**Background**

Owners of private pools want floor and walls cleaned without standing there with a brush. We want a suction-side automatic pool cleaner: it sits at the end of the suction hose, moves about by itself and sends dirt to the pool's filter. We mould and extrude plastics and have our own toolroom and assembly lines. Regular suppliers provide rubber goods, pressings, castings, turned and cold-formed parts, springs, foam, films and fasteners.

**Goals**

- Clean floor and walls, travelling at least 2 m a minute.
- Turn back at the water line without drawing air, and work free of steps and corners.
- Pick up sand, grit and leaf litter. From the mouth under the body to the hose, a 16 mm ball must pass.
- Sink by itself, foot first, in fresh or salt water.
- Let the owner change wearing parts by hand, without tools.

**Constraints**

- 50,000 a year; factory cost 14 US dollars, without hose.
- The only supply is the pool pump: 95 to 121 litres a minute, up to 0.3 bar of suction. No electricity.
- Depth to 2.7 m.
- Hose: push-fit cuff of 32 mm (1 1/4 in) sectional hose. It takes a spigot 31.6 mm across at the tip, widening by 1.2° a side, at least 25 mm deep.
- Standing on the floor, at most 700 mm long, 450 mm wide and 620 mm high; dry mass at most 1.8 kg.
- Knocks of 30 N on outlying parts, and a haul of 100 N on the hose, must break or loosen nothing.
- No bare metal on the underside, where it could cut a vinyl liner.
- Three seasons of sun and chlorinated or salt water.

## Design

**What the suction has to do**

One stream of water must carry dirt, hold the cleaner to a wall and move it. At 95 l/min and 0.3 bar it carries 47 W, so power is no problem. Cost and sand are.

A turbine driving wheels through gears would move it well, but it needs a reducer, shafts and seals that live in grit. At 14 dollars I drop it. A single tube with a pulsing valve is cheaper, but each pulse stops the whole flow, and with it the grip on the wall.

I take two parallel tubes and a pivoted flapper that shuts them in turn. One tube always flows. The water in the other stops dead and pushes the cleaner along the tubes, hose end first. A tube 410 mm long gives flow × length: 1.58 kg/s × 0.41 m = 0.65 N s a stroke at 95 l/min, and 0.83 N s at 121.

**Lean and length inside the box**

The tubes lean at 50° to the floor. At 30° more of the push would go forwards, but the cleaner would be about 756 mm long. At 70° it would stand about 646 mm high. Both break the limits. At 50° it measures 634 long, 400 wide and 552 high. Longer tubes would still fit, but they would put more weight ahead of the foot, which has little to spare there.

The tubes are 32 × 2 mm, 44 mm between axes. Their 28 mm bore gives 2.6 to 3.3 m/s, which carries grit upwards.

**A flapper that cannot rest**

The flapper is a hollow wedge, 46 mm wide and 74 mm long, pivoted in the notch between the ports. It swings 16° and lands on a raised ring round each port. The rings keep the shut tube's suction off most of its face.

Under it, a baffle leaves a throat 25 × 17 mm open beside the wedge. At 108 l/min the water runs there at 1.8 l/s ÷ 425 mm² = 4.2 m/s. That is 9 kPa of velocity head, or about 10 with entry loss. On the open face, 10 kPa × 46 mm × 74² mm² ÷ 2 gives about 1.25 N m. I estimate that the shut tube holds with 1.0 N m, so the flapper should start by itself. At 95 l/min the throat gives only 0.97 N m; whether the hold falls as much has to be worked out. The margin is small and needs a prototype; if the flapper sticks, the throat must be narrower than 25 mm.

A 16 mm ball passes the throat. It then has 16.9 mm between the wedge and the port's edge, the tightest place after it.

**Grip from a soft skirt**

The skirt is 400 mm across, with 72 hollow pleats and eight arched scallops as water inlets. They open about 2,400 mm². At 95 l/min the water enters at 0.66 m/s, so about 218 Pa acts on the 380 mm circle inside the rim: 25 N. At 121 l/min it is 40 N. A smooth skirt that sealed on the floor would grip harder but starve the tubes and resist every hop.

The skirt is TPU of 85 Shore A, so that it bends into the curve between floor and wall. It turns freely round the bottom cover's neck, with 1.5 mm of play on the diameter. A soft foot pad carries the body, with inlets 13 mm high between its treads. The price is that large leaves and acorns stay outside: the scallops are only 4.5 mm high. As the brief asks for leaf litter, before release the skirt must have fewer but higher scallops, carried inwards to where the skirt itself is as high off the floor, and fewer pleats, so that the opening stays near 2,400 mm² and the grip with it. Their height has to be found by trial with real leaves, and sand may be picked up less evenly round the rim. The model doesn't have this change yet: it still shows the skirt with eight low scallops and 72 pleats.

**Turning back, and getting out of corners**

A float of 57 × 95 mm displaces 162 ml and lifts about 1.4 N after its own weight. It sits off the tubes on an arm that sways 14° to either side, so near the water line it pulls the cleaner round.

A sliding weight runs 200 mm along a flat bar beside the tubes. Its two steel slugs weigh 90 g, and the weight pulls 0.8 N under water. Once the hose end dips, it runs to that end and keeps it heading down.

A 310 mm deflector ring on three spokes fends off walls. On the lower side a bowed strap, its outer face 85 mm off the tube, slides over steps. Ring, bar and strap are polypropylene, which bends at a knock. I expect the ring's rim to give 17 to 58 mm at 30 N.

**Sinking foot first**

The plastics are near the density of water, and the pleats hold air at first. Two stainless slugs of 20 × 14 mm in the bottom cover add 61 g under water. I estimate the whole at about 1 N in water, but only 0.2 N in a salt pool with air still trapped.

**The hose end**

Hose sections twist, so the spigot turns endlessly on a plain acetal bush. Suction presses the joint together: 0.03 MPa on the 34 mm journal is 27 N, or 0.02 MPa on the bush's flange. That needs neither ball bearings nor a seal. The running gap leaks a little water inwards. On a wall the swivel climbs about 190 mm ahead of the skirt's rim, and above the water line the gap would draw air. Whether the cleaner turns back before that has to be tested. If not, the gap needs a lip seal.

The 100 N haul goes through an acetal horseshoe in the spigot's groove (about 1.4 MPa on the groove's wall) to a collar locked in the head by a bayonet (2.5 MPa on its lugs). The two tubes see 0.3 MPa. The cemented seat has about 1,440 mm² of lap: 0.07 MPa.

**Pieces for 50,000 a year**

At this volume moulds pay for almost everything, and each piece must draw off its steel. ASA serves where sun and solvent cement matter: valve body, seat, head, sleeve and cover. Polypropylene serves where hooks and forks must flex.

The valve chamber with its slanting sockets would need angled cores as one piece. I split it into body and seat, each with straight draws, and cement them by tongue and groove. That is an extra joint, kept outside the flapper's room.

The tubes are extruded and sawn, far cheaper than moulding 410 mm of bore. The float is blown in one piece. The steel slugs are cold headed. One weight shell is used twice. Screws, washer, clevis pin and E-clip are bought in stainless 316.

**Assembly and service**

Seat goes on body. The cover with its slugs is screwed under the flange, and plugs close the screw wells. Flapper and baffle go in together through the cover's hatch until two hooks catch; skirt and pad are stretched over the brim. Then come tubes, sleeve, strap, deflector with float, strap support, weight with bar, head, and last the swivel with a quarter turn. ASA joints are pushed home dry and solvent is wicked in. The float's blown neck is bedded in gap-filling cement and leak tested.

The owner pulls off pad and skirt, draws out baffle and flapper, and unlocks the swivel by hand.

**Check against the brief**

- Travel 2 m/min: to be tested; I expect 2.9, from about twelve 4 mm hops a second.
- Floor and walls, water line, steps and corners: to be tested; at the water line the swivel's gap may draw air.
- Sand, grit and litter: to be tested; large leaves are given up with the present skirt, which misses the brief.
- 16 mm ball from mouth to hose: met, 16.9 mm at the port. On a flat floor the foot's 13 mm inlets and the skirt keep such a ball from reaching the mouth.
- Sinking foot first: to be tested. The net weight acts near the pad's front edge, so larger slugs in the foot may have to finish the trim.
- Wearing parts by hand: skirt, pad, flapper, baffle and swivel come off without tools; the forces are to be tested.
- 50,000 a year: met by moulding, extrusion, blowing and heading: even at two minutes a shot, one cavity makes 50,000 in 1,670 hours. Assembly time isn't worked out yet.
- 14 dollars: not costed. The passive drive, extruded tubes and plain bearings serve it; moulds, material and labour must be priced before release.
- 95 to 121 l/min, 0.3 bar, no electricity: no other supply is needed; self-starting is to be tested. The losses at 121 l/min, about 13 kPa of them in the throat, must still be summed against the 0.3 bar.
- 2.7 m depth: met by calculation; 0.027 MPa puts about 0.6 MPa in the float's wall, against about 40 at yield. Even as a sphere of its flattest radius, 79 mm, it would buckle only at about 0.13 MPa. Its seal is leak tested.
- Hose cuff: met, 31.6 mm at the tip and 27 mm of plain taper.
- Size: met when upright, 634 × 400 × 552 mm of 700 × 450 × 620; how far it leans when dry is to be tested.
- Mass: met on the estimate of 1.5 kg, against 1.8.
- 30 N knocks: to be tested; the float's mount should reach about half of yield.
- 100 N haul: met for a pull along the tubes: the stresses above reach 2.5 MPa, where ASA yields at about 40; a slanting pull and the cuff's grip on the spigot are to be tested.
- No bare metal underneath: met; plugs cover the screws and pockets enclose the slugs.
- Three seasons: to be tested.

Dry, the cleaner leans on its skirt. Up to 7° it keeps within 700 mm; if it leans further, the foot needs more weight.

design.py (build123d, millimetres) builds the pieces and their assembly, and ends with product, the parts list, where each made piece names the folder of its shop programs. Its other words: bodies: what moves as one, the first standing still; joins: how the copies of a body hold; joints: a tree, each at 0 in the pose drawn; holds_by: the pair that keeps a setting, or hand, or load; stops: copies that meet at the end of a range; rolls: how it runs on the floor; order: each copy with the way it comes from, and how far; show: about six seconds of the product at work; along: threaded on before the wire is fixed; yearly: how many are made in a year; spec: the ratings, loads, sizes and flows of such a product; turn: leaves its place by turning; tools: tool points with their payload. Part 1 of 2:

FILE: design.py
"""Twin-tube suction pool cleaner: a flapper shuts two leaning tubes in turn, and each stopped water column moves it on."""

import functools
import math

from build123d import *


DRAFT, FIT_DRAFT = 0.7, 0.55  # on faces that steel draws along, and on those that fit
WALL = 2.8  # of the valve body and the head
RUN_GAP, CEMENT_GAP = 0.15, 0.05  # gaps a side
CATCH_GAP = 0.3  # behind every barb, so that it latches at the ends of the tolerances

# The tubes' frame starts at the flapper's apex; its z runs up the tubes, and its -y is their upper side.
LEAN = 50  # tubes to floor
APEX_Y, APEX_Z = 60, 111
TUBE_D, TUBE_WALL = 32, 2  # extruded tube 32 x 2
TUBE_OFF = 22  # each tube from the middle
SOCKET_D, SOCKET_DEPTH = 37.2, 18
PORT_D = 30.6  # bore behind a socket
BODY_TOP, HEAD_AT = 38, 412  # mouths of the tube sockets
TUBE_LENGTH = HEAD_AT - BODY_TOP + 2 * SOCKET_DEPTH

# Skirt, whose rim lies on the floor
SKIRT_D, SKIRT_RIM_R, SKIRT_WEB = 400, 190, 2.2
SKIRT_BORE = 116.5
HUB_R, HUB_Z, HUB_T = 72, 23.1, 3.1
ROOT_R, ROOT_Z, ROOT_STEP = 119, 13, 0.3  # where the fins begin
FIN_GROUPS, FINS, FIN_PITCH = 8, 9, 3.1
FIN_T, FIN_WALL, FIN_TIP_Z, FIN_CREST = 4.4, 1.1, 12, (134, 22)  # each fin is a pleat, open below and at its end
PIP_D, PIP_H, PIP_RADII, PIP_ANGLE = 9, 0.6, (133, 151, 169), 5.3
NUB_D, NUB_H = 3, 3  # one under each pip keeps the water's way open when suction draws the web down
SCALLOP_FROM, SCALLOP_R, SCALLOP_RISE = 167, 24, 4.5

# Foot
FLANGE_D, FLANGE_Z, FLANGE_T = 131, 27, 3.2
COVER_T, NECK_D, BRIM_D, BRIM_Z = 2.4, 115, 125, 17.6
HATCH_W, HATCH_FROM, HATCH_TO = 55, -38, 47  # baffle and flapper come out through it
DOWEL_D, DOWEL_PLAY, DOWELS = 4, 0.2, [(46, -17), (-46, -17)]
PAD_D, PAD_WALL, PAD_LIP = 130, 2.4, 2.2
TREADS, INLET_W, INLET_H = 8, 26, 13
SCREW_D, SCREW_L, SCREW_HEAD_D, SCREW_HEAD_H = 3.5, 16, 6.6, 2.9  # pan-head tapping screw 3.5 x 16
SCREW_X, SCREW_YS = 34, (-20, 24)  # off centre, so that the cover fits one way only
PILOT_D, PILOT_DEPTH, CLEAR_D, BOSS_D = 2.8, 17, 4, 7.6
PLUG_D, PLUG_H, PLUG_Z, PLUG_WALL = 9, 6, 15, 1.2
PLUG_HEAD_D, PLUG_BARB, PLUG_BARB_AT, PLUG_TAB = 12, 0.15, 3, (9, 7)
FOOT_WEIGHT_D, FOOT_WEIGHT_L, FOOT_WEIGHT_EDGE, FOOT_WEIGHT_X = 20, 14, 1, 41
POCKET_WALL, POCKET_FILLET, POCKET_ROOM = 2, 1, 0.4
FOOT_SCREWS = [(side * SCREW_X, y) for side in (1, -1) for y in SCREW_YS]
COVER_Z = FLANGE_Z - COVER_T
POCKET_R, POCKET_DEPTH = FOOT_WEIGHT_D / 2 + RUN_GAP, FOOT_WEIGHT_L + POCKET_ROOM
FOOT_WEIGHTS = [Pos(side * FOOT_WEIGHT_X, sum(SCREW_YS) / 2, FLANGE_Z - POCKET_DEPTH) for side in (1, -1)]

# Valve body
BODY_W, BODY_BEVEL, SEAT_T = 61, (2, 3.6), 3.4
SEAT_ANGLE = 28  # each side of the V from the tubes' direction
RING_ANGLE, RING_LAND, PORT_END = 26, 1.8, -53  # the raised ring round each port, on which the flapper lands
NOTCH_R, CHAMBER_W, MOUTH_TO = 4.15, 52.6, 47.6
SILL_Z = 30.6
LIP, LAP, TONGUE_W, TONGUE_TAPER = 0.8, 4.5, 57.2, 0.4  # the seat is cemented on to the body by tongue and groove, where angled cores would make both as one
BACK_Y, BACK_LEAN, BACK_R = -41, 71, 92  # the crowned wall that closes the V
WING_T = 3.2
LOW_WING = dict(z=52, slope=11, ahead=18, side=[(49, 4), (47.5, 48), (29, 84)])
TOP_WING = dict(z=67.5, slope=22, ahead=15.5, side=[(45.5, 3), (39.5, 52), (29, 91)])
WINDOW_X, WINDOW_Z, WINDOW_H, WINDOW_BACK = 21.5, 74, 4.8, -15.2
RIB_T = 2.6

# Flapper and baffle
FLAPPER_R, FLAPPER_L, FLAPPER_W, FLAPPER_ANGLE, FLAPPER_WALL = 4, 74, 46, 18, 3
FLAPPER_SWING = 2 * (RING_ANGLE - FLAPPER_ANGLE) + 0.25
TRUNNION_D, TRUNNION_L, TRUNNION_PLAY, CRADLE_MOUTH = 4, 3.4, 0.3, 3.8
ARCH_R, ARCH_T, ARCH_SPAN, ARCH_END = 77, 2.5, 79, -68.2
THROAT_W, THROAT_L = 25, 68  # the flapper's base leaves 17 of the throat's length open
SAND_GAP, CHEEK_GAP, CHEEK_ANGLE = 0.6, 0.35, 27.5  # beside the flapper; from the chamber's walls
HEEL_AT, HEEL_TO = 12, (56, 34)  # up the back wall, and ahead of it
HOOK_ROOT, HOOK_T, HOOK_SLIT, HOOK_BARB, HOOK_H, HOOK_RAMP = 27, 3.8, 2.6, 2.2, 4.2, 50
VALVE_LEAN = 74  # the way by which both go in and out, to the floor

# Flat bar, bumper strap and their ribbed sockets
BAR_W, BAR_T, BAR_PLAY = 19, 3, 0.15
BAR_OFF, BAR_RAISED = 48.5, 60.5  # its middle plane from the tubes' middle, at the ends and under the weight
RIB_STEPS = (3, 15, 24)  # cross ribs from a tube socket's mouth
RIB_FRONT_W, RIB_ROOT_W, RIB_OFF = 28, 33, 52.8
FORK_W, FORK_MOUTH, FORK_ROOT, FORK_BARB = 3.8, 5.2, 4.5, 0.8
FORK_RAMP, FORK_LEAD, FORK_BEVEL, SLOT_FUNNEL = 35, 4, 0.7, 1  # a firm pull frees a fork; bevels and funnels lead it in
BAR_KNEES = (72, 94, 386, 403)
BAR_STOP, BAR_RIBS, STRIP_RIB_T = 2.2, dict(height=3, start=64, end=406), 2.4  # two ribs stiffen the back of each strip
STRAP_KNEES, STRAP_BOW, STRAP_RADII = (53, 146, 384), 140, (20, 110, 80)
STRAP_RIBS, STRAP_FORK_ROOT = dict(height=6, start=62, end=402), 8
SUPPORT_AT, SUPPORT_R, SUPPORT_H, SUPPORT_T, SUPPORT_MOUTH, STRUT_W = 113, 21, 6.5, 2.5, 29.6, 12
JAW_W, JAW_BARB = 5, 1.2

# Sliding weight
WEIGHT_W, WEIGHT_L, WEIGHT_OVAL, WEIGHT_DEEP, WEIGHT_WALL = 59, 81, 92, 16, 2.4
WEIGHT_AT, WEIGHT_TRAVEL, WEIGHT_PLAY, WEIGHT_END_LEAN = 140, 200, 0.3, 2
BAND_DEPTH, STUD_D, STUD_PITCH, STUDS = 0.7, 3, 7, 11
BALLAST_D, BALLAST_T, BALLAST_Z = 32, 7, 3.6
PEG_X, PEG_D, PEG_H = 22, 2.6, 3

# Clip sleeve and deflector
SLEEVE_W, SLEEVE_H, SLEEVE_WALL, SLEEVE_COLLAR, SLEEVE_BORE = 43.4, 22, 2, 8, 32.3
TAB_W, TAB_DROP, TAB_BARB, TAB_SLIT = 12, 4, 1.6, 1.6
HUB_LIP_T = 2.6
CLIP_W, CLIP_AT, CLIP_NOSE, CLIP_GAP = 49.4, 53, 31, 33
FLARE_AT, FLARE = 62, 5.5
RING_D, RING_OFF, RING_AT, RING_BEAD, RING_FOOT = 310, 10, 82.5, 4.2, (149, 78)
SPOKES, SPOKE_AT, SPOKE_T, SPOKE_BEND = 3, 66.2, 3.2, 85
SPOKE_TIP_W, SPOKE_ROOT_W, SPOKE_BLEND, SPOKE_TAPER = 15, 40, 60, (122, 72)
RIM_CHANNEL, RIM_WALL = 6, 2.6  # the rim is a channel, open toward the head
SPOKE_RIB_W, SPOKE_RIB_TOPS = 3.6, [(0, 77), (100, 77), (130, 82.5)]  # ribs on the same side stiffen spokes and hub
SCOOP_AT, SCOOP_R = (-108, 73.2), 36  # where they dip under the float's cup
POST_OFF, POST_D, POST_TOP, POST_LEDGE = 76, 16.5, 76, 70.4

# Float
FLOAT_D, FLOAT_L, FLOAT_WALL, FLOAT_TILT = 57, 95, 1.3, 38
FLOAT_OUT, FLOAT_UP = 58, 38.5  # its centre from the arm's pin
FLOAT_NECK_D, FLOAT_NECK_END, NECK_TRIM = 20, 51.8, 0.2  # the cup has room for the trimmed end
CUP_D, CUP_DEPTH, CUP_FLOOR = 24, 6, 2
SWAY, FLOAT_SWING = 14, 28
PIN_D, PIN_L, PIN_HEAD, PIN_AT, PIN_PLAY = 4, 18, (6, 1), 85, 0.2  # grooved clevis pin 4 x 18
E_CLIP_D, E_CLIP_BORE, E_CLIP_T, E_CLIP_MOUTH, E_CLIP_AT = 7, 3.2, 0.6, 2.8, 16.3  # E-clip DIN 6799 3.2
ARM_W, ARM_T, ARM_EYE, ARM_HEEL, KNUCKLE_D = 16, 3.2, 11, 10, 10
STEM_D, STEM_SCREW_L = 8.8, 9.5  # pan-head tapping screw 3.5 x 9.5
WASHER_D, WASHER_BORE, WASHER_T = 11, 3.7, 0.8  # large washer ISO 7093 M3.5
KEY_R, KEY_W, KEY_T, LUG_W, LUG_TOP = 14, 6, 4, 5, 73.5

# Head and swivel, from the mouths of the head's sockets
BARREL_D, BOWL_AT, HEAD_H, HEAD_SOCKET_D = 51.4, 50, 95, 36.6
SHOULDER_FROM, SHOULDER_TO = 27, 60
SHOULDER = [(SHOULDER_FROM, TUBE_OFF, HEAD_SOCKET_D), (35, 20.5, 37), (43, 16.5, 38), (51, 10.5, 40), (SHOULDER_TO, 3, 43)]  # height, offset, diameter
HOOP_D, HOOP_T, HOOPS_AT = 58, 2.2, (62.5, 73.5)
SWIVEL_D, BAND_H, THRUST_T = 54.6, 4.2, 2
JOURNAL_D, BUSH_WALL, BUSH_L, END_PLAY = 34, 1.5, 18, 0.4
RETAINER_D, RETAINER_T, RETAINER_MOUTH, GROOVE_D, GROOVE_W, GROOVE_LAND = 41.4, 3, 29, 31, 3.25, 3
PILOT_L, COLLAR_L, BAYONET_R = 4.5, 11.8, 22.25  # the collar locks in the head with a quarter turn
LEDGE_R, LEDGE_W, LEDGE_T, LEDGE_DEEP, DETENT = 21, 16, 3, 8, 0.3
SPIGOT_D, SPIGOT_TAPER, SPIGOT_H, SPIGOT_BORE_D = 31.6, 1.2, 50, 27  # push-fit cuff of 32 mm (1 1/4 in) sectional cleaner hose
BEAD_D, BEAD_ROOT_D, BEADS_AT, BRIM_T = 41.4, 36, (8.5, 15, 21.5), 2.4
SPIGOT_AT = HEAD_AT + HEAD_H + BAND_H + THRUST_T + 0.05

ON_BASE = (Align.CENTER, Align.CENTER, Align.MIN)
TUBES = Pos(0, APEX_Y, APEX_Z) * Rot(LEAN - 90, 0, 0)


def sin(angle):
    return math.sin(math.radians(angle))


def cos(angle):
    return math.cos(math.radians(angle))


def tan(angle):
    return math.tan(math.radians(angle))


SLOPE, FIT_SLOPE = tan(DRAFT), tan(FIT_DRAFT)


def turned(*outline):
    """A round body from its outline in radius and height."""
    with BuildPart() as body:
        with BuildSketch(Plane.XZ):
            Polygon(*outline, align=None)
        revolve(axis=Axis.Z)
    return body.part


def dome(d, height):
    """A low round bump, d across on z = 0, with a root below it."""
    with BuildPart() as bump:
        with BuildSketch(Plane.XZ):
            with BuildLine():
                TangentArc((0, height), (0.7 * d, -height), tangent=(1, 0))
                Polyline((0.7 * d, -height), (0.7 * d, -2 * height), (0, -2 * height), (0, height))
            make_face()
        revolve(axis=Axis.Z)
    return bump.part


def pin_shape(d, start, end):
    """A round core that is d across at start and narrows toward end."""
    return turned((0, start), (d / 2, start), (d / 2 - SLOPE * abs(end - start), end), (0, end))


def leaf(outline, thickness):
    """A plate about its outline's plane that thins toward both sides, away from a parting at x = 0."""
    box = outline.bounding_box()
    reach = box.max.X + 1
    edge = thickness / 2 - SLOPE * reach
    with BuildPart() as plate:
        with BuildSketch(Plane.XZ):
            Polygon((-reach, -edge), (0, -thickness / 2), (reach, -edge), (reach, edge), (0, thickness / 2), (-reach, edge), align=None)
        extrude(amount=box.size.Y + abs(box.center().Y), both=True)
        extrude(outline, amount=thickness, both=True, mode=Mode.INTERSECT)
    return plate.part


def both_sides(half):
    """The corners of a symmetric outline from those of its right half."""
    return [*half, *[(-x, y) for x, y in reversed(half) if x]]


def bead(root_r, tip_r, z, thickness):
    """A round-nosed ring on a barrel."""
    nose = thickness / 2
    with BuildPart() as ring:
        with BuildSketch(Plane.XZ):
            with BuildLine():
                Polyline((tip_r - nose, z - nose), (root_r - 1, z - nose - 0.4), (root_r - 1, z + nose + 0.4), (tip_r - nose, z + nose))
                ThreePointArc((tip_r - nose, z + nose), (tip_r, z), (tip_r - nose, z - nose))
            make_face()
        revolve(axis=Axis.Z)
    return ring.part


# ---------------------------------------------------------------- skirt and foot

SKIRT_UNDERSIDE = [(SKIRT_BORE / 2, HUB_Z), (HUB_R, HUB_Z), (ROOT_R, ROOT_Z), (SKIRT_RIM_R, 0)]
RIM_FLARE = (SKIRT_D / 2 - SKIRT_RIM_R) / (FIN_TIP_Z - 1)
PANEL_SLOPE = math.degrees(math.atan(ROOT_Z / (SKIRT_RIM_R - ROOT_R)))
PLEATS = [Rot(0, 0, group * 360 / FIN_GROUPS + (i - FINS // 2) * FIN_PITCH) for group in range(FIN_GROUPS) for i in range(FINS)]


def panel_top(r):
    return (SKIRT_RIM_R - r) * tan(PANEL_SLOPE) + SKIRT_WEB


def skirt_envelope():
    """The flared rim on which web, fins and scallops all end."""
    top = 2 * HUB_Z
    return turned((0, -1), (SKIRT_RIM_R - RIM_FLARE, -1), (SKIRT_D / 2, FIN_TIP_Z - 1), (SKIRT_D / 2 - 1, top), (0, top))


def skirt_fin(wall=0.0):
    """A pleat's outside or, smaller by its wall, the water's way in it."""
    tip = SKIRT_D / 2 + 1
    root = [(ROOT_R - 2 + 2 * wall, ROOT_Z + 1.2 - 2 * wall), (tip, panel_top(tip) - 1 - 2 * wall)]
    with BuildPart() as fin:
        with BuildSketch(Plane.XZ) as side:
            Polygon(*root, (tip, FIN_TIP_Z - wall), (FIN_CREST[0] + wall / 2, FIN_CREST[1] - wall), align=None)
            fillet(side.vertices().sort_by(Axis.Y)[-1], 18)
        extrude(amount=FIN_T, both=True)
        with BuildSketch(Plane.YZ):
            with Locations((0, -SKIRT_WEB)):
                Trapezoid(FIN_T - 2 * wall, HUB_Z + SKIRT_WEB, 90 - DRAFT, align=(Align.CENTER, Align.MIN))
        extrude(amount=tip, mode=Mode.INTERSECT)
    return fin.part


def scallop(radius):
    """The arch that lifts a panel's rim, so that water and dirt pass under it."""
    lift = math.degrees(math.atan(SCALLOP_RISE / (SKIRT_RIM_R - SCALLOP_FROM))) - PANEL_SLOPE
    crown = Pos(SCALLOP_FROM, 0, panel_top(SCALLOP_FROM)) * Rot(0, -lift, 0) * Pos(0, 0, -SCALLOP_R)
    with BuildPart() as arch:
        with BuildSketch(Plane(crown * Plane.YZ.location).offset(-4)):
            Circle(radius, align=Align.CENTER)
            split(bisect_by=Plane.XZ.offset(-SCALLOP_R / 2), keep=Keep.BOTTOM)
        extrude(amount=SKIRT_D / 2 - SCALLOP_FROM + 10)
    return arch.part


def under_skirt():
    return turned((0, -40), (0, HUB_Z), *SKIRT_UNDERSIDE[1:-1], (SKIRT_D / 2 + 12, panel_top(SKIRT_D / 2 + 12) - SKIRT_WEB), (SKIRT_D / 2 + 12, -40))


@functools.cache
def make_skirt():
    edge = SKIRT_D / 2
    half_group = 180 / FIN_GROUPS
    pips = [Rot(0, 0, side * PIP_ANGLE) * Pos(r, 0, panel_top(r)) for r in PIP_RADII for side in (1, -1)]
    pip, nub = dome(PIP_D, PIP_H), turned((0, -1), (NUB_D / 2, -1), (NUB_D / 2 - 0.3, 0.5 - SKIRT_WEB - NUB_H), (NUB_D / 2 - 0.8, -SKIRT_WEB - NUB_H), (0, -SKIRT_WEB - NUB_H))
    with BuildPart() as skirt:
        add(turned((SKIRT_BORE / 2, 0), (edge, -3), (edge, panel_top(edge)), (ROOT_R, ROOT_Z + SKIRT_WEB), (ROOT_R - ROOT_STEP, ROOT_Z + SKIRT_WEB + ROOT_STEP),
                   (HUB_R + 1, HUB_Z + SKIRT_WEB + ROOT_STEP), (HUB_R, HUB_Z + HUB_T), (SKIRT_BORE / 2 + 0.3, HUB_Z + HUB_T), (SKIRT_BORE / 2, HUB_Z + HUB_T - 0.3)))
        with PolarLocations(0, FIN_GROUPS, start_angle=half_group):
            add(scallop(SCALLOP_R))
        add(under_skirt(), mode=Mode.SUBTRACT)
        with PolarLocations(0, FIN_GROUPS, start_angle=half_group):
            add(scallop(SCALLOP_R - SKIRT_WEB), mode=Mode.SUBTRACT)
            with Locations([place * Rot(0, PANEL_SLOPE, 0) for place in pips]):
                add(pip)
            with Locations(pips):
                add(nub)
        with Locations(PLEATS):
            add(skirt_fin())
            add(skirt_fin(FIN_WALL), mode=Mode.SUBTRACT)
        add(skirt_envelope(), mode=Mode.INTERSECT)
    return skirt.part


def make_foot_pad():
    """A soft ring that is stretched over the cover's brim by hand; the skirt turns on its top"""
    rim, brim, bore = PAD_D / 2, BRIM_D / 2, NECK_D / 2 - COVER_T
    ledge, lip = BRIM_Z - PAD_WALL, BRIM_Z + COVER_T + 0.1
    with BuildPart() as pad:
        add(turned((bore, ledge), (rim - PAD_WALL - 0.6, ledge), (rim - PAD_WALL - 0.4, 0), (rim - 1, 0), (rim - 0.3, 1), (rim, HUB_Z - 1), (rim - 1, HUB_Z), (brim - 0.6, HUB_Z),
                   (brim - PAD_LIP, lip + 0.8), (brim - PAD_LIP, lip), (brim, lip), (brim, BRIM_Z), (bore, BRIM_Z)))
        with BuildSketch(Plane.XY.offset(ledge)):
            with PolarLocations((bore + rim - 1) / 2, TREADS):
                SlotOverall(rim - bore - 2, PAD_WALL + 0.4)
        extrude(amount=-ledge, taper=1)
        with BuildSketch():
            with PolarLocations(rim - 2, TREADS, start_angle=180 / TREADS):
                Rectangle(12, INLET_W)
        extrude(amount=INLET_H, taper=5, mode=Mode.SUBTRACT)
    return pad.part


def barbed(r, z):
    """A plug's side, or its well's, from z upward."""
    barb = z + PLUG_BARB_AT
    return [(r, z), (r - PLUG_BARB_AT * FIT_SLOPE, barb), (r + PLUG_BARB - PLUG_BARB_AT * FIT_SLOPE, barb + 0.3), (r - 0.05, barb + 2), (r - 0.4, z + PLUG_H)]


def screw_well():
    r = PLUG_D / 2
    return turned((0, PLUG_Z), *barbed(r, PLUG_Z), (r - 0.5, COVER_Z), (CLEAR_D / 2, COVER_Z), (CLEAR_D / 2 - 0.05, FLANGE_Z), (0, FLANGE_Z))


def plug_hollow():
    r = PLUG_D / 2 - PLUG_WALL
    return turned((0, 0), (r - 0.1, 0), (r, PLUG_H), (0, PLUG_H))


def make_screw_plug():
    """Keeps a screw that has worked loose off the pool's liner; it is pulled by its tab"""
    head, (width, drop) = PLUG_HEAD_D / 2, PLUG_TAB
    with BuildPart() as plug:
        add(turned((0, -PLUG_WALL - 0.2), (head, -PLUG_WALL), (head, -0.05), *barbed(PLUG_D / 2 + 0.04, 0), (0, PLUG_H)))
        add(plug_hollow(), mode=Mode.SUBTRACT)
        with BuildSketch(Plane.YZ) as tab:
            with Locations((0, -0.5)):
                Rectangle(width, drop + PLUG_WALL, align=(Align.CENTER, Align.MAX))
            fillet(tab.vertices().group_by(Axis.Y)[0], 2.5)
        extrude(amount=PLUG_WALL / 2 + 0.2, both=True)
    return plug.part


def tapping_screw(length):
    r, head = SCREW_D / 2, SCREW_HEAD_D / 2
    with BuildPart() as screw:
        add(turned((0, -length), (0.35, -length), (r, 2.8 - length), (r, 0), (head, 0), (head, 1.6), (head - 1, SCREW_HEAD_H), (0, SCREW_HEAD_H)))
        with BuildSketch(Plane.XY.offset(SCREW_HEAD_H)):
            Rectangle(3.8, 0.9)
            Rectangle(0.9, 3.8)
        extrude(amount=-1.8, mode=Mode.SUBTRACT)
    return screw.part


def make_screw():
    return tapping_screw(SCREW_L)


def make_foot_weight():
    """Two of these sink the cleaner foot first; the body's flange shuts them into the cover's pockets"""
    with BuildPart() as weight:
        Cylinder(FOOT_WEIGHT_D / 2, FOOT_WEIGHT_L, align=ON_BASE)
        chamfer(weight.edges().filter_by(GeomType.CIRCLE), FOOT_WEIGHT_EDGE)
    return weight.part


def weight_pocket():
    top = POCKET_R + POCKET_DEPTH * SLOPE
    with BuildPart() as pocket:
        add(turned((0, 0), (POCKET_R, 0), (top, POCKET_DEPTH - 0.5), (top + 0.5, POCKET_DEPTH), (0, POCKET_DEPTH)))
        fillet(pocket.edges().filter_by(GeomType.CIRCLE).sort_by(Axis.Z)[0], POCKET_FILLET)
    return pocket.part


def weight_boss():
    """The wall round a pocket, with its root in the cover's floor"""
    r, height = POCKET_R + POCKET_WALL, POCKET_DEPTH - COVER_T
    root = r + height * SLOPE
    brim = root + POCKET_FILLET + 0.05
    with BuildPart() as boss:
        add(turned((0, -POCKET_WALL), (r, -POCKET_WALL), (root, height), (brim, height), (brim, height + 1), (0, height + 1)))
        fillet(boss.edges().filter_by(GeomType.CIRCLE).sort_by(Axis.Z)[0], POCKET_FILLET + POCKET_WALL)
        fillet(boss.edges().filter_by(GeomType.CIRCLE).group_by(Axis.Z)[-2].sort_by(SortBy.RADIUS)[0], POCKET_FILLET)
    return boss.part


def make_bottom_cover():
    """Screwed under the flange for good: the skirt turns on its neck, and the foot pad grips its brim"""
    neck, brim, well = NECK_D / 2, BRIM_D / 2, PLUG_D / 2 + 1.8
    with BuildPart() as cover:
        add(turned((0, COVER_Z), (neck - COVER_T, COVER_Z), (neck - COVER_T + 0.15, BRIM_Z), (brim - 1, BRIM_Z), (brim, BRIM_Z + 1), (brim, BRIM_Z + COVER_T),
                   (neck + 0.1, BRIM_Z + COVER_T), (neck, FLANGE_Z - 0.5), (neck - 0.5, FLANGE_Z), (0, FLANGE_Z)))
        with BuildSketch(Plane.XY.offset(COVER_Z)):
            with Locations((0, HATCH_FROM)):
                Rectangle(HATCH_W, HATCH_TO - HATCH_FROM, align=(Align.CENTER, Align.MIN))
            with Locations(DOWELS):
                Circle(DOWEL_D / 2 + DOWEL_PLAY)
        extrude(amount=COVER_T, mode=Mode.SUBTRACT)
        with Locations(FOOT_SCREWS):
            add(turned((0, PLUG_Z), (well - 0.2, PLUG_Z), (well, COVER_Z), (0, COVER_Z)))
            add(screw_well(), mode=Mode.SUBTRACT)
        with Locations(FOOT_WEIGHTS):
            add(weight_boss())
            add(weight_pocket(), mode=Mode.SUBTRACT)
    return cover.part


# ---------------------------------------------------------------- valve

def wedge(nose_r, half_angle, length):
    """A V with a round nose at the origin, opening toward -y."""
    x, y = nose_r * cos(half_angle), nose_r * sin(half_angle)
    far = (x + length * sin(half_angle), y - length * cos(half_angle))
    with BuildSketch() as outline:
        with BuildLine():
            Polyline((x, y), far, (-far[0], far[1]), (-x, y))
            ThreePointArc((-x, y), (0, nose_r), (x, y))
        make_face()
    return outline.sketch


TUBES_SIDE = Plane(TUBES * Plane.YZ.location)
BACK = Pos(0, BACK_Y, FLANGE_Z + FLANGE_T) * Rot(BACK_LEAN - 90, 0, 0)


def back_wall(radius):
    with BuildPart() as crown:
        with Locations(BACK * Pos(0, BACK_R, 0) * Rot(0, 0, 90)):
            Cylinder(radius, 400)
    return crown.part


def vee(nose_r, half_angle=SEAT_ANGLE, reach=FLANGE_D):
    """All that lies within the V of the two seats, or of a parallel to them."""
    with BuildPart() as prism:
        extrude(TUBES_SIDE * wedge(nose_r, half_angle, 300), amount=reach, both=True)
    return prism.part


def tongue(less=0.0):
    """The body's side of the joint: a rebate along each side wall takes the seat's apron."""
    top = NOTCH_R + LIP - less
    with BuildPart() as joint:
        add(vee(top, reach=TONGUE_W / 2 + TONGUE_TAPER - less))
        for end in (0, -1):
            side = joint.faces().sort_by(Axis.X)[end]
            chamfer(side.edges(), LAP, TONGUE_TAPER, reference=side)
        add(vee(top - LAP))
    return joint.part


def housing():
    """The outside of the valve chamber: a bevelled V, closed by the crowned back wall."""
    with BuildPart() as box:
        extrude(TUBES_SIDE * wedge(NOTCH_R + SEAT_T, SEAT_ANGLE, 160), amount=BODY_W / 2, both=True, taper=DRAFT)
        for end in (0, -1):
            side = box.faces().sort_by(Axis.X)[end]
            chamfer(side.edges(), *BODY_BEVEL, reference=side)
        add(back_wall(BACK_R), mode=Mode.INTERSECT)
        split(bisect_by=Plane.XY.offset(FLANGE_Z + 1))
    return box.part


def between_walls(less):
    """The room between the side walls, above the sill"""
    with BuildPart() as room:
        with BuildSketch(Plane.XY.offset(SILL_Z)):
            Polygon(*both_sides([(CHAMBER_W / 2 - less + (y - BACK_Y) * FIT_SLOPE, y) for y in (BACK_Y, BACK_Y + 2 * BACK_R)]), align=None)
        extrude(amount=APEX_Z)
    return room.part


def chamber(less=0.0):
    """That room, closed by the back wall"""
    with BuildPart() as room:
        add(between_walls(less))
        with BuildPart(mode=Mode.INTERSECT):
            add(back_wall(BACK_R - WALL - less))
            Box(FLANGE_D, BACK_Y + 2 * BACK_R, 4 * APEX_Z, align=(Align.CENTER, Align.MIN, Align.CENTER))
    return room.part


def mouth():
    """The chamber's opening in the flange"""
    with BuildPart() as opening:
        with BuildSketch(Plane.XY.offset(FLANGE_Z)):
            Polygon(*both_sides([(CHAMBER_W / 2 + 0.15 + (y - BACK_Y) * FIT_SLOPE, y) for y in (BACK_Y, MOUTH_TO)]), align=None)
        extrude(amount=SILL_Z - FLANGE_Z, taper=1)
        add(back_wall(BACK_R - WALL), mode=Mode.INTERSECT)
    return opening.part


def tube_bore(length):
    """A tapered cement socket with its mouth on z = 0, and the port behind its shoulder."""
    seat = TUBE_D / 2 + CEMENT_GAP
    wide = seat + SOCKET_DEPTH * FIT_SLOPE
    port_end = PORT_D / 2 - (length - SOCKET_DEPTH) * tan(1)
    return turned((0, 0), (wide + 0.4, 0), (wide, 0.5), (seat, SOCKET_DEPTH), (PORT_D / 2, SOCKET_DEPTH), (port_end, length), (0, length))


def bar_socket():
    """Three cross ribs on the -y tube's socket, whose mouth is on z = 0."""
    with BuildSketch() as outline:
        Polygon(*both_sides([(0, -RIB_OFF), (RIB_FRONT_W / 2, -RIB_OFF + 0.6), (RIB_ROOT_W / 2, -TUBE_OFF - 4)]), align=None)
        fillet(outline.vertices().group_by(Axis.Y)[1], 2.5)
    with BuildPart() as ribs:
        with Locations([(0, 0, z) for z in RIB_STEPS]):
            add(leaf(outline.sketch, RIB_T))
    return ribs.part


def fork_slots():
    """The ways of a fork's two prongs through the first two cross ribs, with a funnel in the first."""
    half, funnel = BAR_T / 2 + BAR_PLAY, RIB_STEPS[0] + RIB_T / 4
    with BuildPart() as slots:
        for side in (1, -1):
            with BuildSketch(Plane.YZ.offset(side * RIB_T / 2)):
                with Locations((-BAR_OFF, 0)):
                    Polygon(*both_sides([(half + SLOT_FUNNEL, 0), (half + SLOT_FUNNEL, RIB_STEPS[0] - RIB_T / 2), (half, funnel), (half, RIB_STEPS[1] + RIB_T)]), align=None)
            extrude(amount=side * (BAR_W / 2 + BAR_PLAY - RIB_T / 2))
    return slots.part


def spine(end):
    """The rib that a fork straddles, run out to the given corners."""
    with BuildPart() as rib:
        with BuildSketch(Plane.YZ):
            Polygon((-TUBE_OFF, RIB_STEPS[0]), (-RIB_OFF + 0.2, RIB_STEPS[0]), (-RIB_OFF + 0.2, RIB_STEPS[2] + 2), *end, align=None)
        extrude(amount=RIB_T / 2, both=True)
    return rib.part


def wing(z, slope, ahead, side):
    """One of the stepped fins that fan out round the valve chamber."""
    (corner, waist, tail), tip = side, (0, -ahead)
    with BuildSketch() as outline:
        with BuildLine():
            nose = (corner[0], corner[1] - 6)
            ThreePointArc((-nose[0], nose[1]), tip, nose)
            ThreePointArc(nose, waist, tail)
            Line(tail, (-tail[0], tail[1]))
            ThreePointArc((-tail[0], tail[1]), (-waist[0], waist[1]), (-nose[0], nose[1]))
        make_face()
        fillet(outline.vertices().group_by(Axis.Y)[0], 9)
    y = BACK_Y + (z - FLANGE_Z - FLANGE_T) / tan(BACK_LEAN)
    return Pos(0, y, z) * Rot(slope, 0, 0) * leaf(outline.sketch, WING_T)


def pilot_hole(depth):
    return turned((0, 0), (PILOT_D / 2 + 0.5, 0), (PILOT_D / 2, 0.8), (PILOT_D / 2 - depth * FIT_SLOPE, depth), (0, depth))


def pilot_holes():
    with BuildPart() as holes:
        with Locations([(x, y, FLANGE_Z) for x, y in FOOT_SCREWS]):
            add(pilot_hole(PILOT_DEPTH))
    return holes.part


@functools.cache
def make_valve_body():
    top = FLANGE_Z + FLANGE_T
    with BuildPart() as body:
        # side walls and back wall, up to the joint with the seat
        add(housing())
        with BuildPart(mode=Mode.INTERSECT):
            add(tongue(CEMENT_GAP))
            Box(FLANGE_D, FLANGE_D, SILL_Z, align=ON_BASE)

        # flange
        with BuildPart():
            add(turned((0, FLANGE_Z), (FLANGE_D / 2, FLANGE_Z), (FLANGE_D / 2, top - 1.4), (FLANGE_D / 2 - 2.5, top + 1), (0, top + 1)))
            with BuildSketch(Plane.XZ):
                Polygon(*both_sides([(FLANGE_D, 0), (FLANGE_D, top - FLANGE_D * FIT_SLOPE), (0, top)]), align=None)
            extrude(amount=FLANGE_D, both=True, mode=Mode.INTERSECT)

        # stepped fins, the web across them and the rib between them
        add(wing(**LOW_WING))
        add(wing(**TOP_WING))
        low, high = [(w["z"] - top) / sin(BACK_LEAN) + 7 * tan(w["slope"] + 90 - BACK_LEAN) for w in (LOW_WING, TOP_WING)]
        with BuildSketch(mode=Mode.PRIVATE) as web:
            Polygon(*both_sides([(LOW_WING["side"][0][0] - 0.6, 0.6), (LOW_WING["side"][0][0] - 0.6, low), (TOP_WING["side"][0][0] - 1, low), (TOP_WING["side"][0][0] - 1, high)]), align=None)
        add(BACK * Pos(0, 7, 0) * Rot(90, 0, 0) * leaf(web.sketch, WING_T))
        with BuildSketch(Plane(BACK * Plane.YZ.location)):
            Polygon((1, low - 4), (-8, low - 8), (-8, high - 11), (1, high - 4.5), align=None)
        extrude(amount=RIB_T / 2, both=True)

        # screw bosses, and the two dowels that place the bottom cover
        with Locations([(x, y, FLANGE_Z) for x, y in DOWELS]):
            add(turned((0, 0), (DOWEL_D / 2, 0), (DOWEL_D / 2 - 0.05, 0.5 - COVER_T), (DOWEL_D / 2 - 0.5, -COVER_T), (0, -COVER_T)))
        for x, y in FOOT_SCREWS:
            with BuildSketch(Plane.XY.offset(FLANGE_Z + 1)):
                with Locations(Pos(x, y) * Rot(0, 0, 0 if x > 0 else 180)):
                    Circle(BOSS_D / 2)
                    Polygon((0, -BOSS_D / 2), (0, BOSS_D / 2), (-5, BOSS_D / 2 + 0.2), (-5, -BOSS_D / 2 - 0.2), align=None)
            extrude(amount=PILOT_DEPTH + 1)

        add(chamber(), mode=Mode.SUBTRACT)
        add(mouth(), mode=Mode.SUBTRACT)
        add(pilot_holes(), mode=Mode.SUBTRACT)

        # windows for the baffle's hooks
        for side in (1, -1):
            with BuildSketch(Plane.YZ.offset(side * WINDOW_X)):
                with Locations((WINDOW_BACK, WINDOW_Z)):
                    Rectangle(10, WINDOW_H, align=(Align.MAX, Align.MIN))
            extrude(amount=side * 10, taper=-DRAFT, mode=Mode.SUBTRACT)
    return body.part


SEAT_MOUTHS = [Pos(0, 0, BODY_TOP) * Rot(0, 180, turn) for turn in (0, 180)]
PORT_LENGTH, SOCKET_LENGTH = BODY_TOP - PORT_END, BODY_TOP + 65


def seat_rings():
    """Only these touch the flapper, so that the shut tube's suction holds little of its face"""
    r = PORT_D / 2 + RING_LAND
    with BuildPart() as rings:
        with Locations([(0, y, BODY_TOP - SOCKET_DEPTH) for y in (TUBE_OFF, -TUBE_OFF)]):
            length = PORT_LENGTH - SOCKET_DEPTH + RING_LAND + 1
            add(turned((0, 0), (r, 0), (r - length * tan(1), -length), (0, -length)))
        add(TUBES.inverse() * vee(NOTCH_R, RING_ANGLE), mode=Mode.SUBTRACT)
    return rings.part


@functools.cache
def seat_underside():
    """What the body and the chamber take of the V, in the tubes' frame."""
    with BuildPart() as room:
        add(tongue())
        add(chamber(CEMENT_GAP), mode=Mode.SUBTRACT)
        add(vee(NOTCH_R, reach=TONGUE_W / 2 - TONGUE_TAPER))
        with Locations((0, 0, SILL_Z + CEMENT_GAP)):
            Box(2 * FLANGE_D, 4 * FLANGE_D, 2 * FLANGE_D, align=(Align.CENTER, Align.CENTER, Align.MAX))
        add(TUBES * seat_rings(), mode=Mode.SUBTRACT)
    return TUBES.inverse() * room.part


@functools.cache
def make_valve_seat():
    """The two sloping seats with the flapper's notch between them, and the sockets of tubes, bar and strap."""
    with BuildPart() as seat:
        add(TUBES.inverse() * housing())
        with Locations(SEAT_MOUTHS):
            with Locations(Pos(0, -TUBE_OFF, 0) * Rot(0, 0, 90)):
                Cylinder(SOCKET_D / 2, SOCKET_LENGTH, align=ON_BASE)
            add(bar_socket())
        with Locations(SEAT_MOUTHS[0]):
            add(spine([(-46.5, BODY_TOP + 71), (-TUBE_OFF, BODY_TOP + 60)]))
            Box(RIB_T, TUBE_OFF, BODY_TOP - NOTCH_R, align=ON_BASE)
        with Locations(SEAT_MOUTHS[1]):
            add(spine([(-42, BODY_TOP + 63), (-TUBE_OFF, BODY_TOP + 60)]))
        add(seat_underside(), mode=Mode.SUBTRACT)
        with Locations(SEAT_MOUTHS):
            add(Pos(0, -TUBE_OFF, 0) * tube_bore(PORT_LENGTH), mode=Mode.SUBTRACT)
            add(fork_slots(), mode=Mode.SUBTRACT)
    return seat.part


def flapper_pocket(side):
    nose = 2.8
    with BuildPart() as pocket:
        with BuildSketch(Plane.YZ.offset(side * FLAPPER_W / 2)) as outline:
            with Locations((0, -(FLAPPER_WALL + nose - FLAPPER_R) / sin(FLAPPER_ANGLE))):
                add(wedge(nose, FLAPPER_ANGLE, 2 * FLAPPER_L))
            Circle(FLAPPER_L - FLAPPER_WALL, mode=Mode.INTERSECT)
            fillet(outline.vertices().group_by(Axis.Y)[0], 2.5)
        extrude(amount=-side * (FLAPPER_W - FLAPPER_WALL) / 2, taper=1)
    return pocket.part


def make_flapper():
    """A hollow wedge that rocks on two trunnions and lands on either tube's mouth"""
    r = TRUNNION_D / 2
    with BuildPart() as flapper:
        with BuildSketch(Plane.YZ) as outline:
            add(wedge(FLAPPER_R, FLAPPER_ANGLE, 2 * FLAPPER_L))
            Circle(FLAPPER_L, mode=Mode.INTERSECT)
            fillet(outline.vertices().group_by(Axis.Y)[0], 1.5)
        extrude(amount=FLAPPER_W / 2, both=True)
        for side in (1, -1):
            add(flapper_pocket(side), mode=Mode.SUBTRACT)
            with Locations(Pos(side * FLAPPER_W / 2, 0, 0) * Rot(0, side * 90, 0)):
                add(turned((0, 0), (r, 0), (r - 0.04, TRUNNION_L - 0.4), (r - 0.4, TRUNNION_L), (0, TRUNNION_L)))
    return flapper.part


def arch_fan():
    """The V as far as the arch's outside, with a flat land at each end of the arch."""
    with BuildSketch() as fan:
        add(wedge(FLAPPER_R, CHEEK_ANGLE, 2 * ARCH_R))
        Circle(ARCH_R + ARCH_T, mode=Mode.INTERSECT)
        Rectangle(ARCH_SPAN, 3 * ARCH_R, mode=Mode.INTERSECT)
    return fan.sketch


def by_back_wall(ahead, up):
    """A point ahead of the back wall's crown and up along it, in the tubes' side view."""
    at = (TUBES.inverse() * BACK * Pos(0, ahead, up)).position
    return at.Y, at.Z


def cheek_outline():
    """A cheek fills the V and stands on the back wall with its heel; its tip is the flapper's cradle, and its hook lets go at a pull of some 20 N."""
    corner = BACK_R - math.sqrt((BACK_R - WALL) ** 2 - (CHAMBER_W / 2) ** 2)
    back = corner + CHEEK_GAP
    sill = (WINDOW_Z - FLANGE_Z - FLANGE_T + corner * cos(BACK_LEAN)) / sin(BACK_LEAN)
    catch, tip, front = sill - CHEEK_GAP / tan(HOOK_RAMP) - 0.1, back - HOOK_BARB, back + HOOK_T + HOOK_SLIT
    ramp_top = catch + HOOK_BARB / tan(HOOK_RAMP)
    leg = [(back, HEEL_AT), (front, HEEL_AT), HEEL_TO, (front, catch + 2 * HOOK_H), (front, HOOK_ROOT + 1), (back + HOOK_T + HOOK_SLIT / 2, HOOK_ROOT), (back + HOOK_T, HOOK_ROOT + 1),
           (back + HOOK_T - 0.4, catch + HOOK_H), (back, catch + HOOK_H), (tip, ramp_top + 0.8), (tip, ramp_top), (back, catch)]
    with BuildSketch() as outline:
        add(arch_fan())
        Polygon(*[by_back_wall(*at) for at in leg], align=None)
        Circle(TRUNNION_D / 2 + TRUNNION_PLAY, mode=Mode.SUBTRACT)
        Polygon(*both_sides([(CRADLE_MOUTH / 2, 0), (CRADLE_MOUTH / 2, 2), (CRADLE_MOUTH / 2 + 0.3, 2.6), (FLAPPER_R, 2.6), (FLAPPER_R, 2 * FLAPPER_R)]), align=None, mode=Mode.SUBTRACT)
    return outline.sketch


def between_cheeks():
    """The room for the flapper, and that under the arch; each widens away from the arch."""
    half = FLAPPER_W / 2 + SAND_GAP
    with BuildPart() as room:
        with BuildSketch(Plane.XZ):
            Polygon(*both_sides([(half + abs(z - ARCH_END) * FIT_SLOPE, z) for z in (-2 * ARCH_R, ARCH_END, ARCH_R)]), align=None)
        extrude(amount=ARCH_R, both=True)
    return room.part


def throat():
    with BuildPart() as window:
        with BuildSketch(Plane.XY.offset(-ARCH_R - 2 * ARCH_T)):
            RectangleRounded(THROAT_W, THROAT_L, 3)
        extrude(amount=ARCH_R / 4, taper=-1)
    return window.part


@functools.cache
def make_baffle():
    """Two cheeks that carry the flapper, and an arch whose narrow throat makes the suction that lifts it off its seat"""
    with BuildPart() as baffle:
        for side in (1, -1):
            extrude(Plane.YZ.offset(side * FLAPPER_W / 2) * cheek_outline(), amount=CHAMBER_W / 2 + 2 - FLAPPER_W / 2, dir=(side, 0, 0))
        add(between_cheeks(), mode=Mode.SUBTRACT)
        add(TUBES.inverse() * between_walls(CHEEK_GAP), mode=Mode.INTERSECT)
        with BuildSketch(Plane.YZ):
            add(arch_fan())
            Circle(ARCH_R, mode=Mode.SUBTRACT)
        extrude(amount=FLAPPER_W / 2 + 2 * SAND_GAP, both=True)
        add(throat(), mode=Mode.SUBTRACT)
    return baffle.part


def make_drive_tube():
    with BuildPart() as tube:
        with BuildSketch():
            Circle(TUBE_D / 2)
            Circle(TUBE_D / 2 - TUBE_WALL, mode=Mode.SUBTRACT)
        extrude(amount=TUBE_LENGTH)
    return tube.part


# ---------------------------------------------------------------- head and swivel

HEAD_MOUTHS = [Rot(0, 0, turn) for turn in (0, 180)]
HEAD_BORE_R = BARREL_D / 2 - WALL + (HEAD_H - BOWL_AT) * FIT_SLOPE


def bowl(radius, top_radius):
    with BuildPart() as cup:
        with BuildSketch(Plane.XZ):
            with BuildLine():
                Polyline((radius, BOWL_AT), (top_radius, HEAD_H), (0, HEAD_H), (0, BOWL_AT - radius))
                RadiusArc((0, BOWL_AT - radius), (radius, BOWL_AT), -radius)
            make_face()
        revolve(axis=Axis.Z)
    return cup.part


def shoulder(wall):
    """The neck that leads one tube over into the barrel."""
    with BuildPart() as neck:
        for z, off, d in SHOULDER:
            with BuildSketch(Plane.XY.offset(z)):
                with Locations(Pos(0, -off) * Rot(0, 0, 90)):
                    Circle(d / 2 - wall)
        loft()
    return neck.part


@functools.cache
def head_port():
    with BuildPart() as port:
        add(shoulder(WALL - 0.1))
        Box(2 * BARREL_D, 2 * BARREL_D, SHOULDER_FROM, align=ON_BASE)
        add(Pos(0, -TUBE_OFF, 0) * tube_bore(SHOULDER_TO - 2), mode=Mode.INTERSECT)
    return port.part


def head_room():
    return bowl(BARREL_D / 2 - WALL, HEAD_BORE_R)


def across_ledges(start, end):
    with BuildPart() as strip:
        with BuildSketch(Plane.XY.offset(start)):
            Rectangle(LEDGE_W, BARREL_D)
        extrude(amount=end - start)
    return strip.part


def under_ledges():
    """The barrel's bore narrows upward under the two bayonet ledges"""
    r, top = BARREL_D / 2 - WALL, HEAD_H - LEDGE_DEEP
    return turned((0, BOWL_AT), (r, BOWL_AT), (r - (top - BOWL_AT) * FIT_SLOPE, top), (0, top))


def bayonet_ledges():
    """Two ledges in the barrel, under which the collar's lugs turn"""
    r, under = BARREL_D / 2 - 1, HEAD_H - LEDGE_DEEP
    with BuildPart() as ledges:
        add(turned((0, BOWL_AT), (r, BOWL_AT), (r, under + LEDGE_T), (LEDGE_R + 0.4, under + LEDGE_T), (LEDGE_R, under + LEDGE_T - 0.4), (LEDGE_R, under), (0, under)))
        add(under_ledges(), mode=Mode.SUBTRACT)
        add(across_ledges(BOWL_AT, HEAD_H), mode=Mode.INTERSECT)
    return ledges.part


@functools.cache
def make_head():
    with BuildPart() as head:
        add(bowl(BARREL_D / 2, BARREL_D / 2))
        with Locations(HEAD_MOUTHS):
            with Locations(Pos(0, -TUBE_OFF, 0) * Rot(0, 0, 90)):
                Cone(HEAD_SOCKET_D / 2 + SHOULDER_FROM * FIT_SLOPE, HEAD_SOCKET_D / 2, SHOULDER_FROM, align=ON_BASE)
            add(shoulder(0))
        for z in HOOPS_AT:
            add(bead(BARREL_D / 2, HOOP_D / 2, z, HOOP_T))
        Box(RIB_T, TUBE_OFF / 2, BOWL_AT - BARREL_D / 2 + WALL / 2, align=ON_BASE)
        with Locations(HEAD_MOUTHS):
            add(bar_socket())
            add(spine([(-36, SHOULDER_FROM + 6), (-TUBE_OFF, SHOULDER_FROM + 6)]))
        add(head_room(), mode=Mode.SUBTRACT)
        add(bayonet_ledges())
        with Locations(HEAD_MOUTHS):
            add(head_port(), mode=Mode.SUBTRACT)
            add(fork_slots(), mode=Mode.SUBTRACT)
    return head.part


BUSH_BORE_R = JOURNAL_D / 2 + RUN_GAP
BUSH_R = BUSH_BORE_R + BUSH_WALL
RETAINER_AT = -BUSH_L - END_PLAY
NECK_R, LUG_AT = LEDGE_R - RUN_GAP - 0.05, -LEDGE_DEEP - 0.1

def make_swivel_collar():
    """Its two lugs turn under the head's ledges, over a detent and up to a stop, so that the swivel comes out by hand."""
    pilot, bore, half = HEAD_BORE_R - RUN_GAP, BUSH_R + 0.2, LEDGE_W / 2 + RUN_GAP
    with BuildPart() as collar:
        add(turned((0, -COLLAR_L), (NECK_R - 0.1, -COLLAR_L), (NECK_R, -PILOT_L), (pilot - 0.6, -PILOT_L), (pilot - 0.04, 0.6 - PILOT_L), (pilot, 0),
                   (SWIVEL_D / 2, 0), (SWIVEL_D / 2 - 0.1, BAND_H), (0, BAND_H)))
        with BuildPart():
            add(turned((0, -COLLAR_L), (BAYONET_R - 0.6, -COLLAR_L), (BAYONET_R - 0.04, 0.6 - COLLAR_L), (BAYONET_R, LUG_AT), (BAYONET_R, -PILOT_L), (0, -PILOT_L)))
            with BuildSketch(Plane.XY.offset(-COLLAR_L)):
                Rectangle(2 * (half + RIB_T), SWIVEL_D)
            extrude(amount=COLLAR_L, taper=-FIT_DRAFT, mode=Mode.INTERSECT)
            with BuildSketch(Plane.XY.offset(LUG_AT)):
                with PolarLocations(0, 2):
                    with Locations((half, 0)):
                        Rectangle(SWIVEL_D, SWIVEL_D, align=(Align.MAX, Align.MIN))
            extrude(amount=-LUG_AT, mode=Mode.SUBTRACT)
        with BuildSketch(Plane.XY.offset(LUG_AT)):
            with PolarLocations(LEDGE_R + DETENT - 1.5, 2, start_angle=90 + math.degrees(math.asin((half + 1) / LEDGE_R))):
                Circle(1.5)
        extrude(amount=-PILOT_L - LUG_AT)
        add(turned((0, -COLLAR_L), (bore - (COLLAR_L + BAND_H) * SLOPE, -COLLAR_L), (bore, BAND_H - 0.4), (bore + 0.4, BAND_H), (0, BAND_H)), mode=Mode.SUBTRACT)
    return collar.part


def make_swivel_bearing():
    """A flanged bush: its flange takes the pull of the suction."""
    sleeve = BUSH_L - THRUST_T
    with BuildPart() as bush:
        add(turned((BUSH_BORE_R - BUSH_L * SLOPE, -sleeve), (BUSH_R - sleeve * SLOPE - 0.4, -sleeve), (BUSH_R - (sleeve - 0.4) * SLOPE, 0.4 - sleeve), (BUSH_R, 0),
                   (SWIVEL_D / 2 - 0.3, 0), (SWIVEL_D / 2 - 0.3, THRUST_T), (BUSH_BORE_R + 0.4, THRUST_T), (BUSH_BORE_R, THRUST_T - 0.4)))
    return bush.part


GROOVE_END = RETAINER_AT - RETAINER_T - 0.05
SPIGOT_END = GROOVE_END - GROOVE_LAND
SPIGOT_BORE = [(SPIGOT_BORE_D / 2 + abs(z - BEADS_AT[1]) * FIT_SLOPE, z) for z in (SPIGOT_END, BEADS_AT[1], SPIGOT_H)]


def make_hose_spigot():
    cuff, groove = SPIGOT_D / 2, GROOVE_D / 2
    journal = [(JOURNAL_D / 2 + z * SLOPE, z) for z in (0, GROOVE_END + GROOVE_W, GROOVE_END, SPIGOT_END + 0.5)]
    with BuildPart() as spigot:
        add(turned(*SPIGOT_BORE, (cuff - 0.7, SPIGOT_H), (cuff, SPIGOT_H - 0.8), (cuff + (SPIGOT_H - BEADS_AT[2]) * tan(SPIGOT_TAPER), BEADS_AT[2]),
                   (BEAD_ROOT_D / 2, BEADS_AT[2]), (BEAD_ROOT_D / 2, BRIM_T + 1.4), (SWIVEL_D / 2 - 0.7, BRIM_T), (SWIVEL_D / 2, BRIM_T - 0.7), (SWIVEL_D / 2, 0),
                   *journal[:2], (groove, journal[1][1]), (groove, journal[2][1]), *journal[2:], (journal[3][0] - 0.5, SPIGOT_END)))
        for z in BEADS_AT:
            add(bead(BEAD_ROOT_D / 2 - 1, BEAD_D / 2, z, HOOP_T))
    return spigot.part


def make_retaining_ring():
    """An acetal horseshoe that snaps into the spigot's groove, and is the thrust washer for the hose's pull"""
    bore, mouth = GROOVE_D / 2 + 0.1, RETAINER_MOUTH / 2
    with BuildPart() as ring:
        with BuildSketch():
            Circle(RETAINER_D / 2)
            Circle(bore, mode=Mode.SUBTRACT)
            Polygon(*both_sides([(mouth, 0), (mouth, 7), (mouth + 8, RETAINER_D / 2)]), align=None, mode=Mode.SUBTRACT)
        extrude(amount=-RETAINER_T)
    return ring.part


# ---------------------------------------------------------------- bar, strap and sliding weight

FORK_TIP = RIB_STEPS[2] - RIB_T / 2 - 0.7
BAR_FROM, BAR_TO = BODY_TOP - FORK_TIP, HEAD_AT + FORK_TIP
BAR_PATH = [(-BAR_OFF, BAR_KNEES[0]), (-BAR_RAISED, BAR_KNEES[1]), (-BAR_RAISED, BAR_KNEES[2]), (-BAR_OFF, BAR_KNEES[3])]
STRAP_PATH = [(BAR_OFF, STRAP_KNEES[0]), (STRAP_BOW, STRAP_KNEES[1]), (BAR_OFF, STRAP_KNEES[2])]
BAR_RADII = (20, 20, 20, 20)


def centre_line(knees, radii, overrun=0):
    """A strip's middle, seen from the side."""
    with BuildLine() as line:
        FilletPolyline((knees[0][0], BAR_FROM - overrun), *knees, (knees[-1][0], BAR_TO + overrun), radius=radii)
    return line.wire()


def strip_ribs(line, height, start, end):
    """Two ribs along the edges of a strip, on the side of the tubes; they run out in ramps"""
    toward = -math.copysign(1, (line @ 0).X)
    side = Plane.YZ * line
    ends = [side.param_at_point(side.intersect(Plane.XY.offset(z)).vertices()[0]) for z in (start, end)]
    frames = [Plane(side @ at, x_dir=(toward, 0, 0), z_dir=side % at) for at in ends]
    with BuildPart() as ribs:
        with BuildSketch(frames[0]):
            with Locations([(x * (BAR_W - STRIP_RIB_T) / 2, BAR_T / 2) for x in (1, -1)]):
                Rectangle(STRIP_RIB_T, BAR_T / 2, align=(Align.CENTER, Align.MAX))
                Trapezoid(STRIP_RIB_T, height, 88, align=(Align.CENTER, Align.MIN))
        sweep(path=side.trim(*ends))
        for frame, inward in zip(frames, (1, -1)):
            with BuildSketch(Plane(frame * Plane.YZ.location)):
                Polygon(*[(BAR_T / 2, 0), (BAR_T / 2 + 2 * height, 3 * inward * height), (BAR_T / 2 + 2 * height, -inward), (BAR_T / 2, -inward)][::-inward], align=None)
            extrude(amount=BAR_W, both=True, mode=Mode.SUBTRACT)
    return ribs.part


def forked_strip(knees, radii, ribs, root):
    """A bowed strip with a barbed fork at each end."""
    edge, catch = BAR_W / 2, RIB_STEPS[1] + RIB_T / 2 - SLOPE * BAR_W / 2
    barb = BODY_TOP - catch - CATCH_GAP - FORK_BARB / tan(FORK_RAMP)
    with BuildPart() as strip:
        with BuildSketch(Plane.YZ):
            make_face(centre_line(knees, radii, 5).offset_2d(BAR_T / 2).edges())
            for z, inward in ((BAR_FROM, 1), (BAR_TO, -1)):
                for face in (1, -1):
                    bevel = [(BAR_T / 2 - FORK_BEVEL, 0), (BAR_T / 2, FORK_LEAD), (BAR_T / 2, 0)]
                    Polygon(*[(knees[0][0] + face * y, z + inward * along) for y, along in bevel], align=None, mode=Mode.SUBTRACT)
        extrude(amount=BAR_W, both=True)
        with BuildSketch(Plane.XZ):
            lower = [(edge - 0.7, BAR_FROM), (edge + FORK_BARB, barb - 0.6), (edge + FORK_BARB, barb), (edge, BODY_TOP - catch - CATCH_GAP)]
            Polygon(*both_sides([*lower, *[(x, BODY_TOP + HEAD_AT - z) for x, z in reversed(lower)]]), align=None)
            with Locations((0, BAR_FROM), (0, BAR_TO)):
                SlotOverall(2 * (FORK_TIP + root), FORK_W, rotation=90, mode=Mode.SUBTRACT)
                Polygon(*both_sides([(FORK_W / 2 - 0.1, -FORK_TIP), (FORK_MOUTH / 2, 0), (FORK_W / 2 - 0.1, FORK_TIP)]), align=None, mode=Mode.SUBTRACT)
        extrude(amount=STRAP_BOW, both=True, mode=Mode.INTERSECT)
        add(strip_ribs(centre_line(knees, radii), **ribs))
    return strip.part


WEIGHT_OFF = BAR_RAISED - BAR_RIBS["height"] / 2
WEIGHT_WAY = (BAR_T + BAR_RIBS["height"]) / 2 + WEIGHT_PLAY


def make_flat_bar():
    reach = WEIGHT_L / 2 - WEIGHT_WAY * tan(WEIGHT_END_LEAN) + BAR_STOP / 2 - 0.05
    with BuildPart() as bar:
        add(forked_strip(BAR_PATH, BAR_RADII, BAR_RIBS, FORK_ROOT))
        with BuildSketch(Plane.ZX.offset(-BAR_RAISED)):  # the weight's end stops
            with Locations([(z, 0) for z in (WEIGHT_AT - reach, WEIGHT_AT + WEIGHT_TRAVEL + reach)]):
                Rectangle(BAR_STOP, BAR_W - STRIP_RIB_T)
        extrude(amount=BAR_RAISED - WEIGHT_OFF + WEIGHT_WAY + BAR_STOP, taper=1)
    return bar.part


@functools.cache
def make_bumper_strap():
    """Keeps the tubes off steps and corners"""
    return forked_strip(STRAP_PATH, STRAP_RADII, STRAP_RIBS, STRAP_FORK_ROOT)


def make_strap_support():
    passing = (make_bumper_strap() & Pos(0, 0, SUPPORT_AT) * Box(BAR_W, 2 * STRAP_BOW, SUPPORT_T, align=ON_BASE)).bounding_box()
    strap_y, jaw = passing.center().Y - TUBE_OFF, passing.size.Y + 0.2
    bore, edge = TUBE_D / 2, BAR_W / 2 + BAR_PLAY
    with BuildPart() as support:
        with BuildSketch() as plate:
            Circle(SUPPORT_R)
            Rectangle(STRUT_W, strap_y, align=(Align.CENTER, Align.MIN))
            with Locations((0, strap_y)):
                RectangleRounded(2 * (edge + JAW_W), jaw + 2 * JAW_W, 3)
                side = [(-edge, jaw / 2), (edge, jaw / 2), (edge, jaw / 2 - JAW_BARB), (edge + 1, jaw / 2 - JAW_BARB), (edge + JAW_W + 1, jaw / 2 + 0.5)]
                Polygon(*[(x, -y) for x, y in side], *reversed(side), align=None, mode=Mode.SUBTRACT)
        extrude(amount=SUPPORT_T)
        add(turned((0, 0), (0, -SUPPORT_H), (bore + 1.6, -SUPPORT_H), (bore + 3.4, 0)))
        with BuildSketch():
            with Locations((0, bore + 1)):
                Rectangle(2, strap_y - jaw / 2 - bore - 8, align=(Align.CENTER, Align.MIN))
        extrude(amount=1.5 - SUPPORT_H, taper=1)
        with BuildSketch(Plane.XY.offset(SUPPORT_T)):
            Circle(bore)
            Polygon(*both_sides([(SUPPORT_MOUTH / 2, 0), (SUPPORT_MOUTH / 2, 7), (25, SUPPORT_R + 1)]), align=None, rotation=-90)
        extrude(amount=-SUPPORT_T - SUPPORT_H, taper=-FIT_DRAFT, mode=Mode.SUBTRACT)
    return support.part


def egg(less):
    """The weight's flattened oval, smaller all round by less."""
    width = WEIGHT_W / 2 - less
    with BuildPart() as oval:
        with BuildSketch(Plane.YZ):
            Ellipse(WEIGHT_OVAL / 2 - less, width)
            split(bisect_by=Plane.XZ)
        revolve(axis=Axis.Y)
        scale(by=(1, 1, (WEIGHT_DEEP - less) / width), about=(0, 0, 0))
    return oval.part


def between_ends(length):
    with BuildPart() as block:
        with BuildSketch(Plane.YZ):
            Trapezoid(length, WEIGHT_DEEP + 2, 90 - WEIGHT_END_LEAN, align=(Align.CENTER, Align.MIN))
        extrude(amount=WEIGHT_W, both=True)
    return block.part


def crown_height(y):
    return (WEIGHT_DEEP - BAND_DEPTH) * math.sqrt(1 - (y / (WEIGHT_OVAL / 2 - BAND_DEPTH)) ** 2)


def bar_way():
    with BuildPart() as notch:
        with BuildSketch(Plane.XZ):
            Trapezoid(BAR_W + 2 * WEIGHT_PLAY + 0.1, WEIGHT_WAY, 89, align=(Align.CENTER, Align.MIN))
        extrude(amount=WEIGHT_L, both=True)
        with BuildSketch(Plane.YZ):
            Trapezoid(WEIGHT_L + 2, WEIGHT_WAY, 80, align=(Align.CENTER, Align.MIN))
        extrude(amount=BAR_W, both=True, mode=Mode.INTERSECT)
    return notch.part


def weight_room():
    """The hollow of a shell, round the ballast's seat and the two peg bosses, with the bar's way"""
    seat = BALLAST_D / 2 + RUN_GAP
    floor = BALLAST_Z + BALLAST_T
    with BuildPart() as room:
        add(egg(WEIGHT_WALL))
        add(between_ends(WEIGHT_L - 2 * WEIGHT_WALL), mode=Mode.INTERSECT)
        add(turned((seat + 0.2, BALLAST_Z), (seat + 1.5, BALLAST_Z), (seat + 1.8, WEIGHT_DEEP), (seat - 0.9, WEIGHT_DEEP), (seat - 0.8, floor), (seat, floor)), mode=Mode.SUBTRACT)
        with Locations((PEG_X, 0), (-PEG_X, 0)):
            add(turned((0, 0), (PEG_D / 2 + 1, 0), (PEG_D / 2 + 1.35, WEIGHT_DEEP), (0, WEIGHT_DEEP)), mode=Mode.SUBTRACT)
        with Locations((-PEG_X, 0)):
            add(pin_shape(PEG_D + 0.2, 0, 2 * PEG_H + 2))
        add(bar_way())
    return room.part
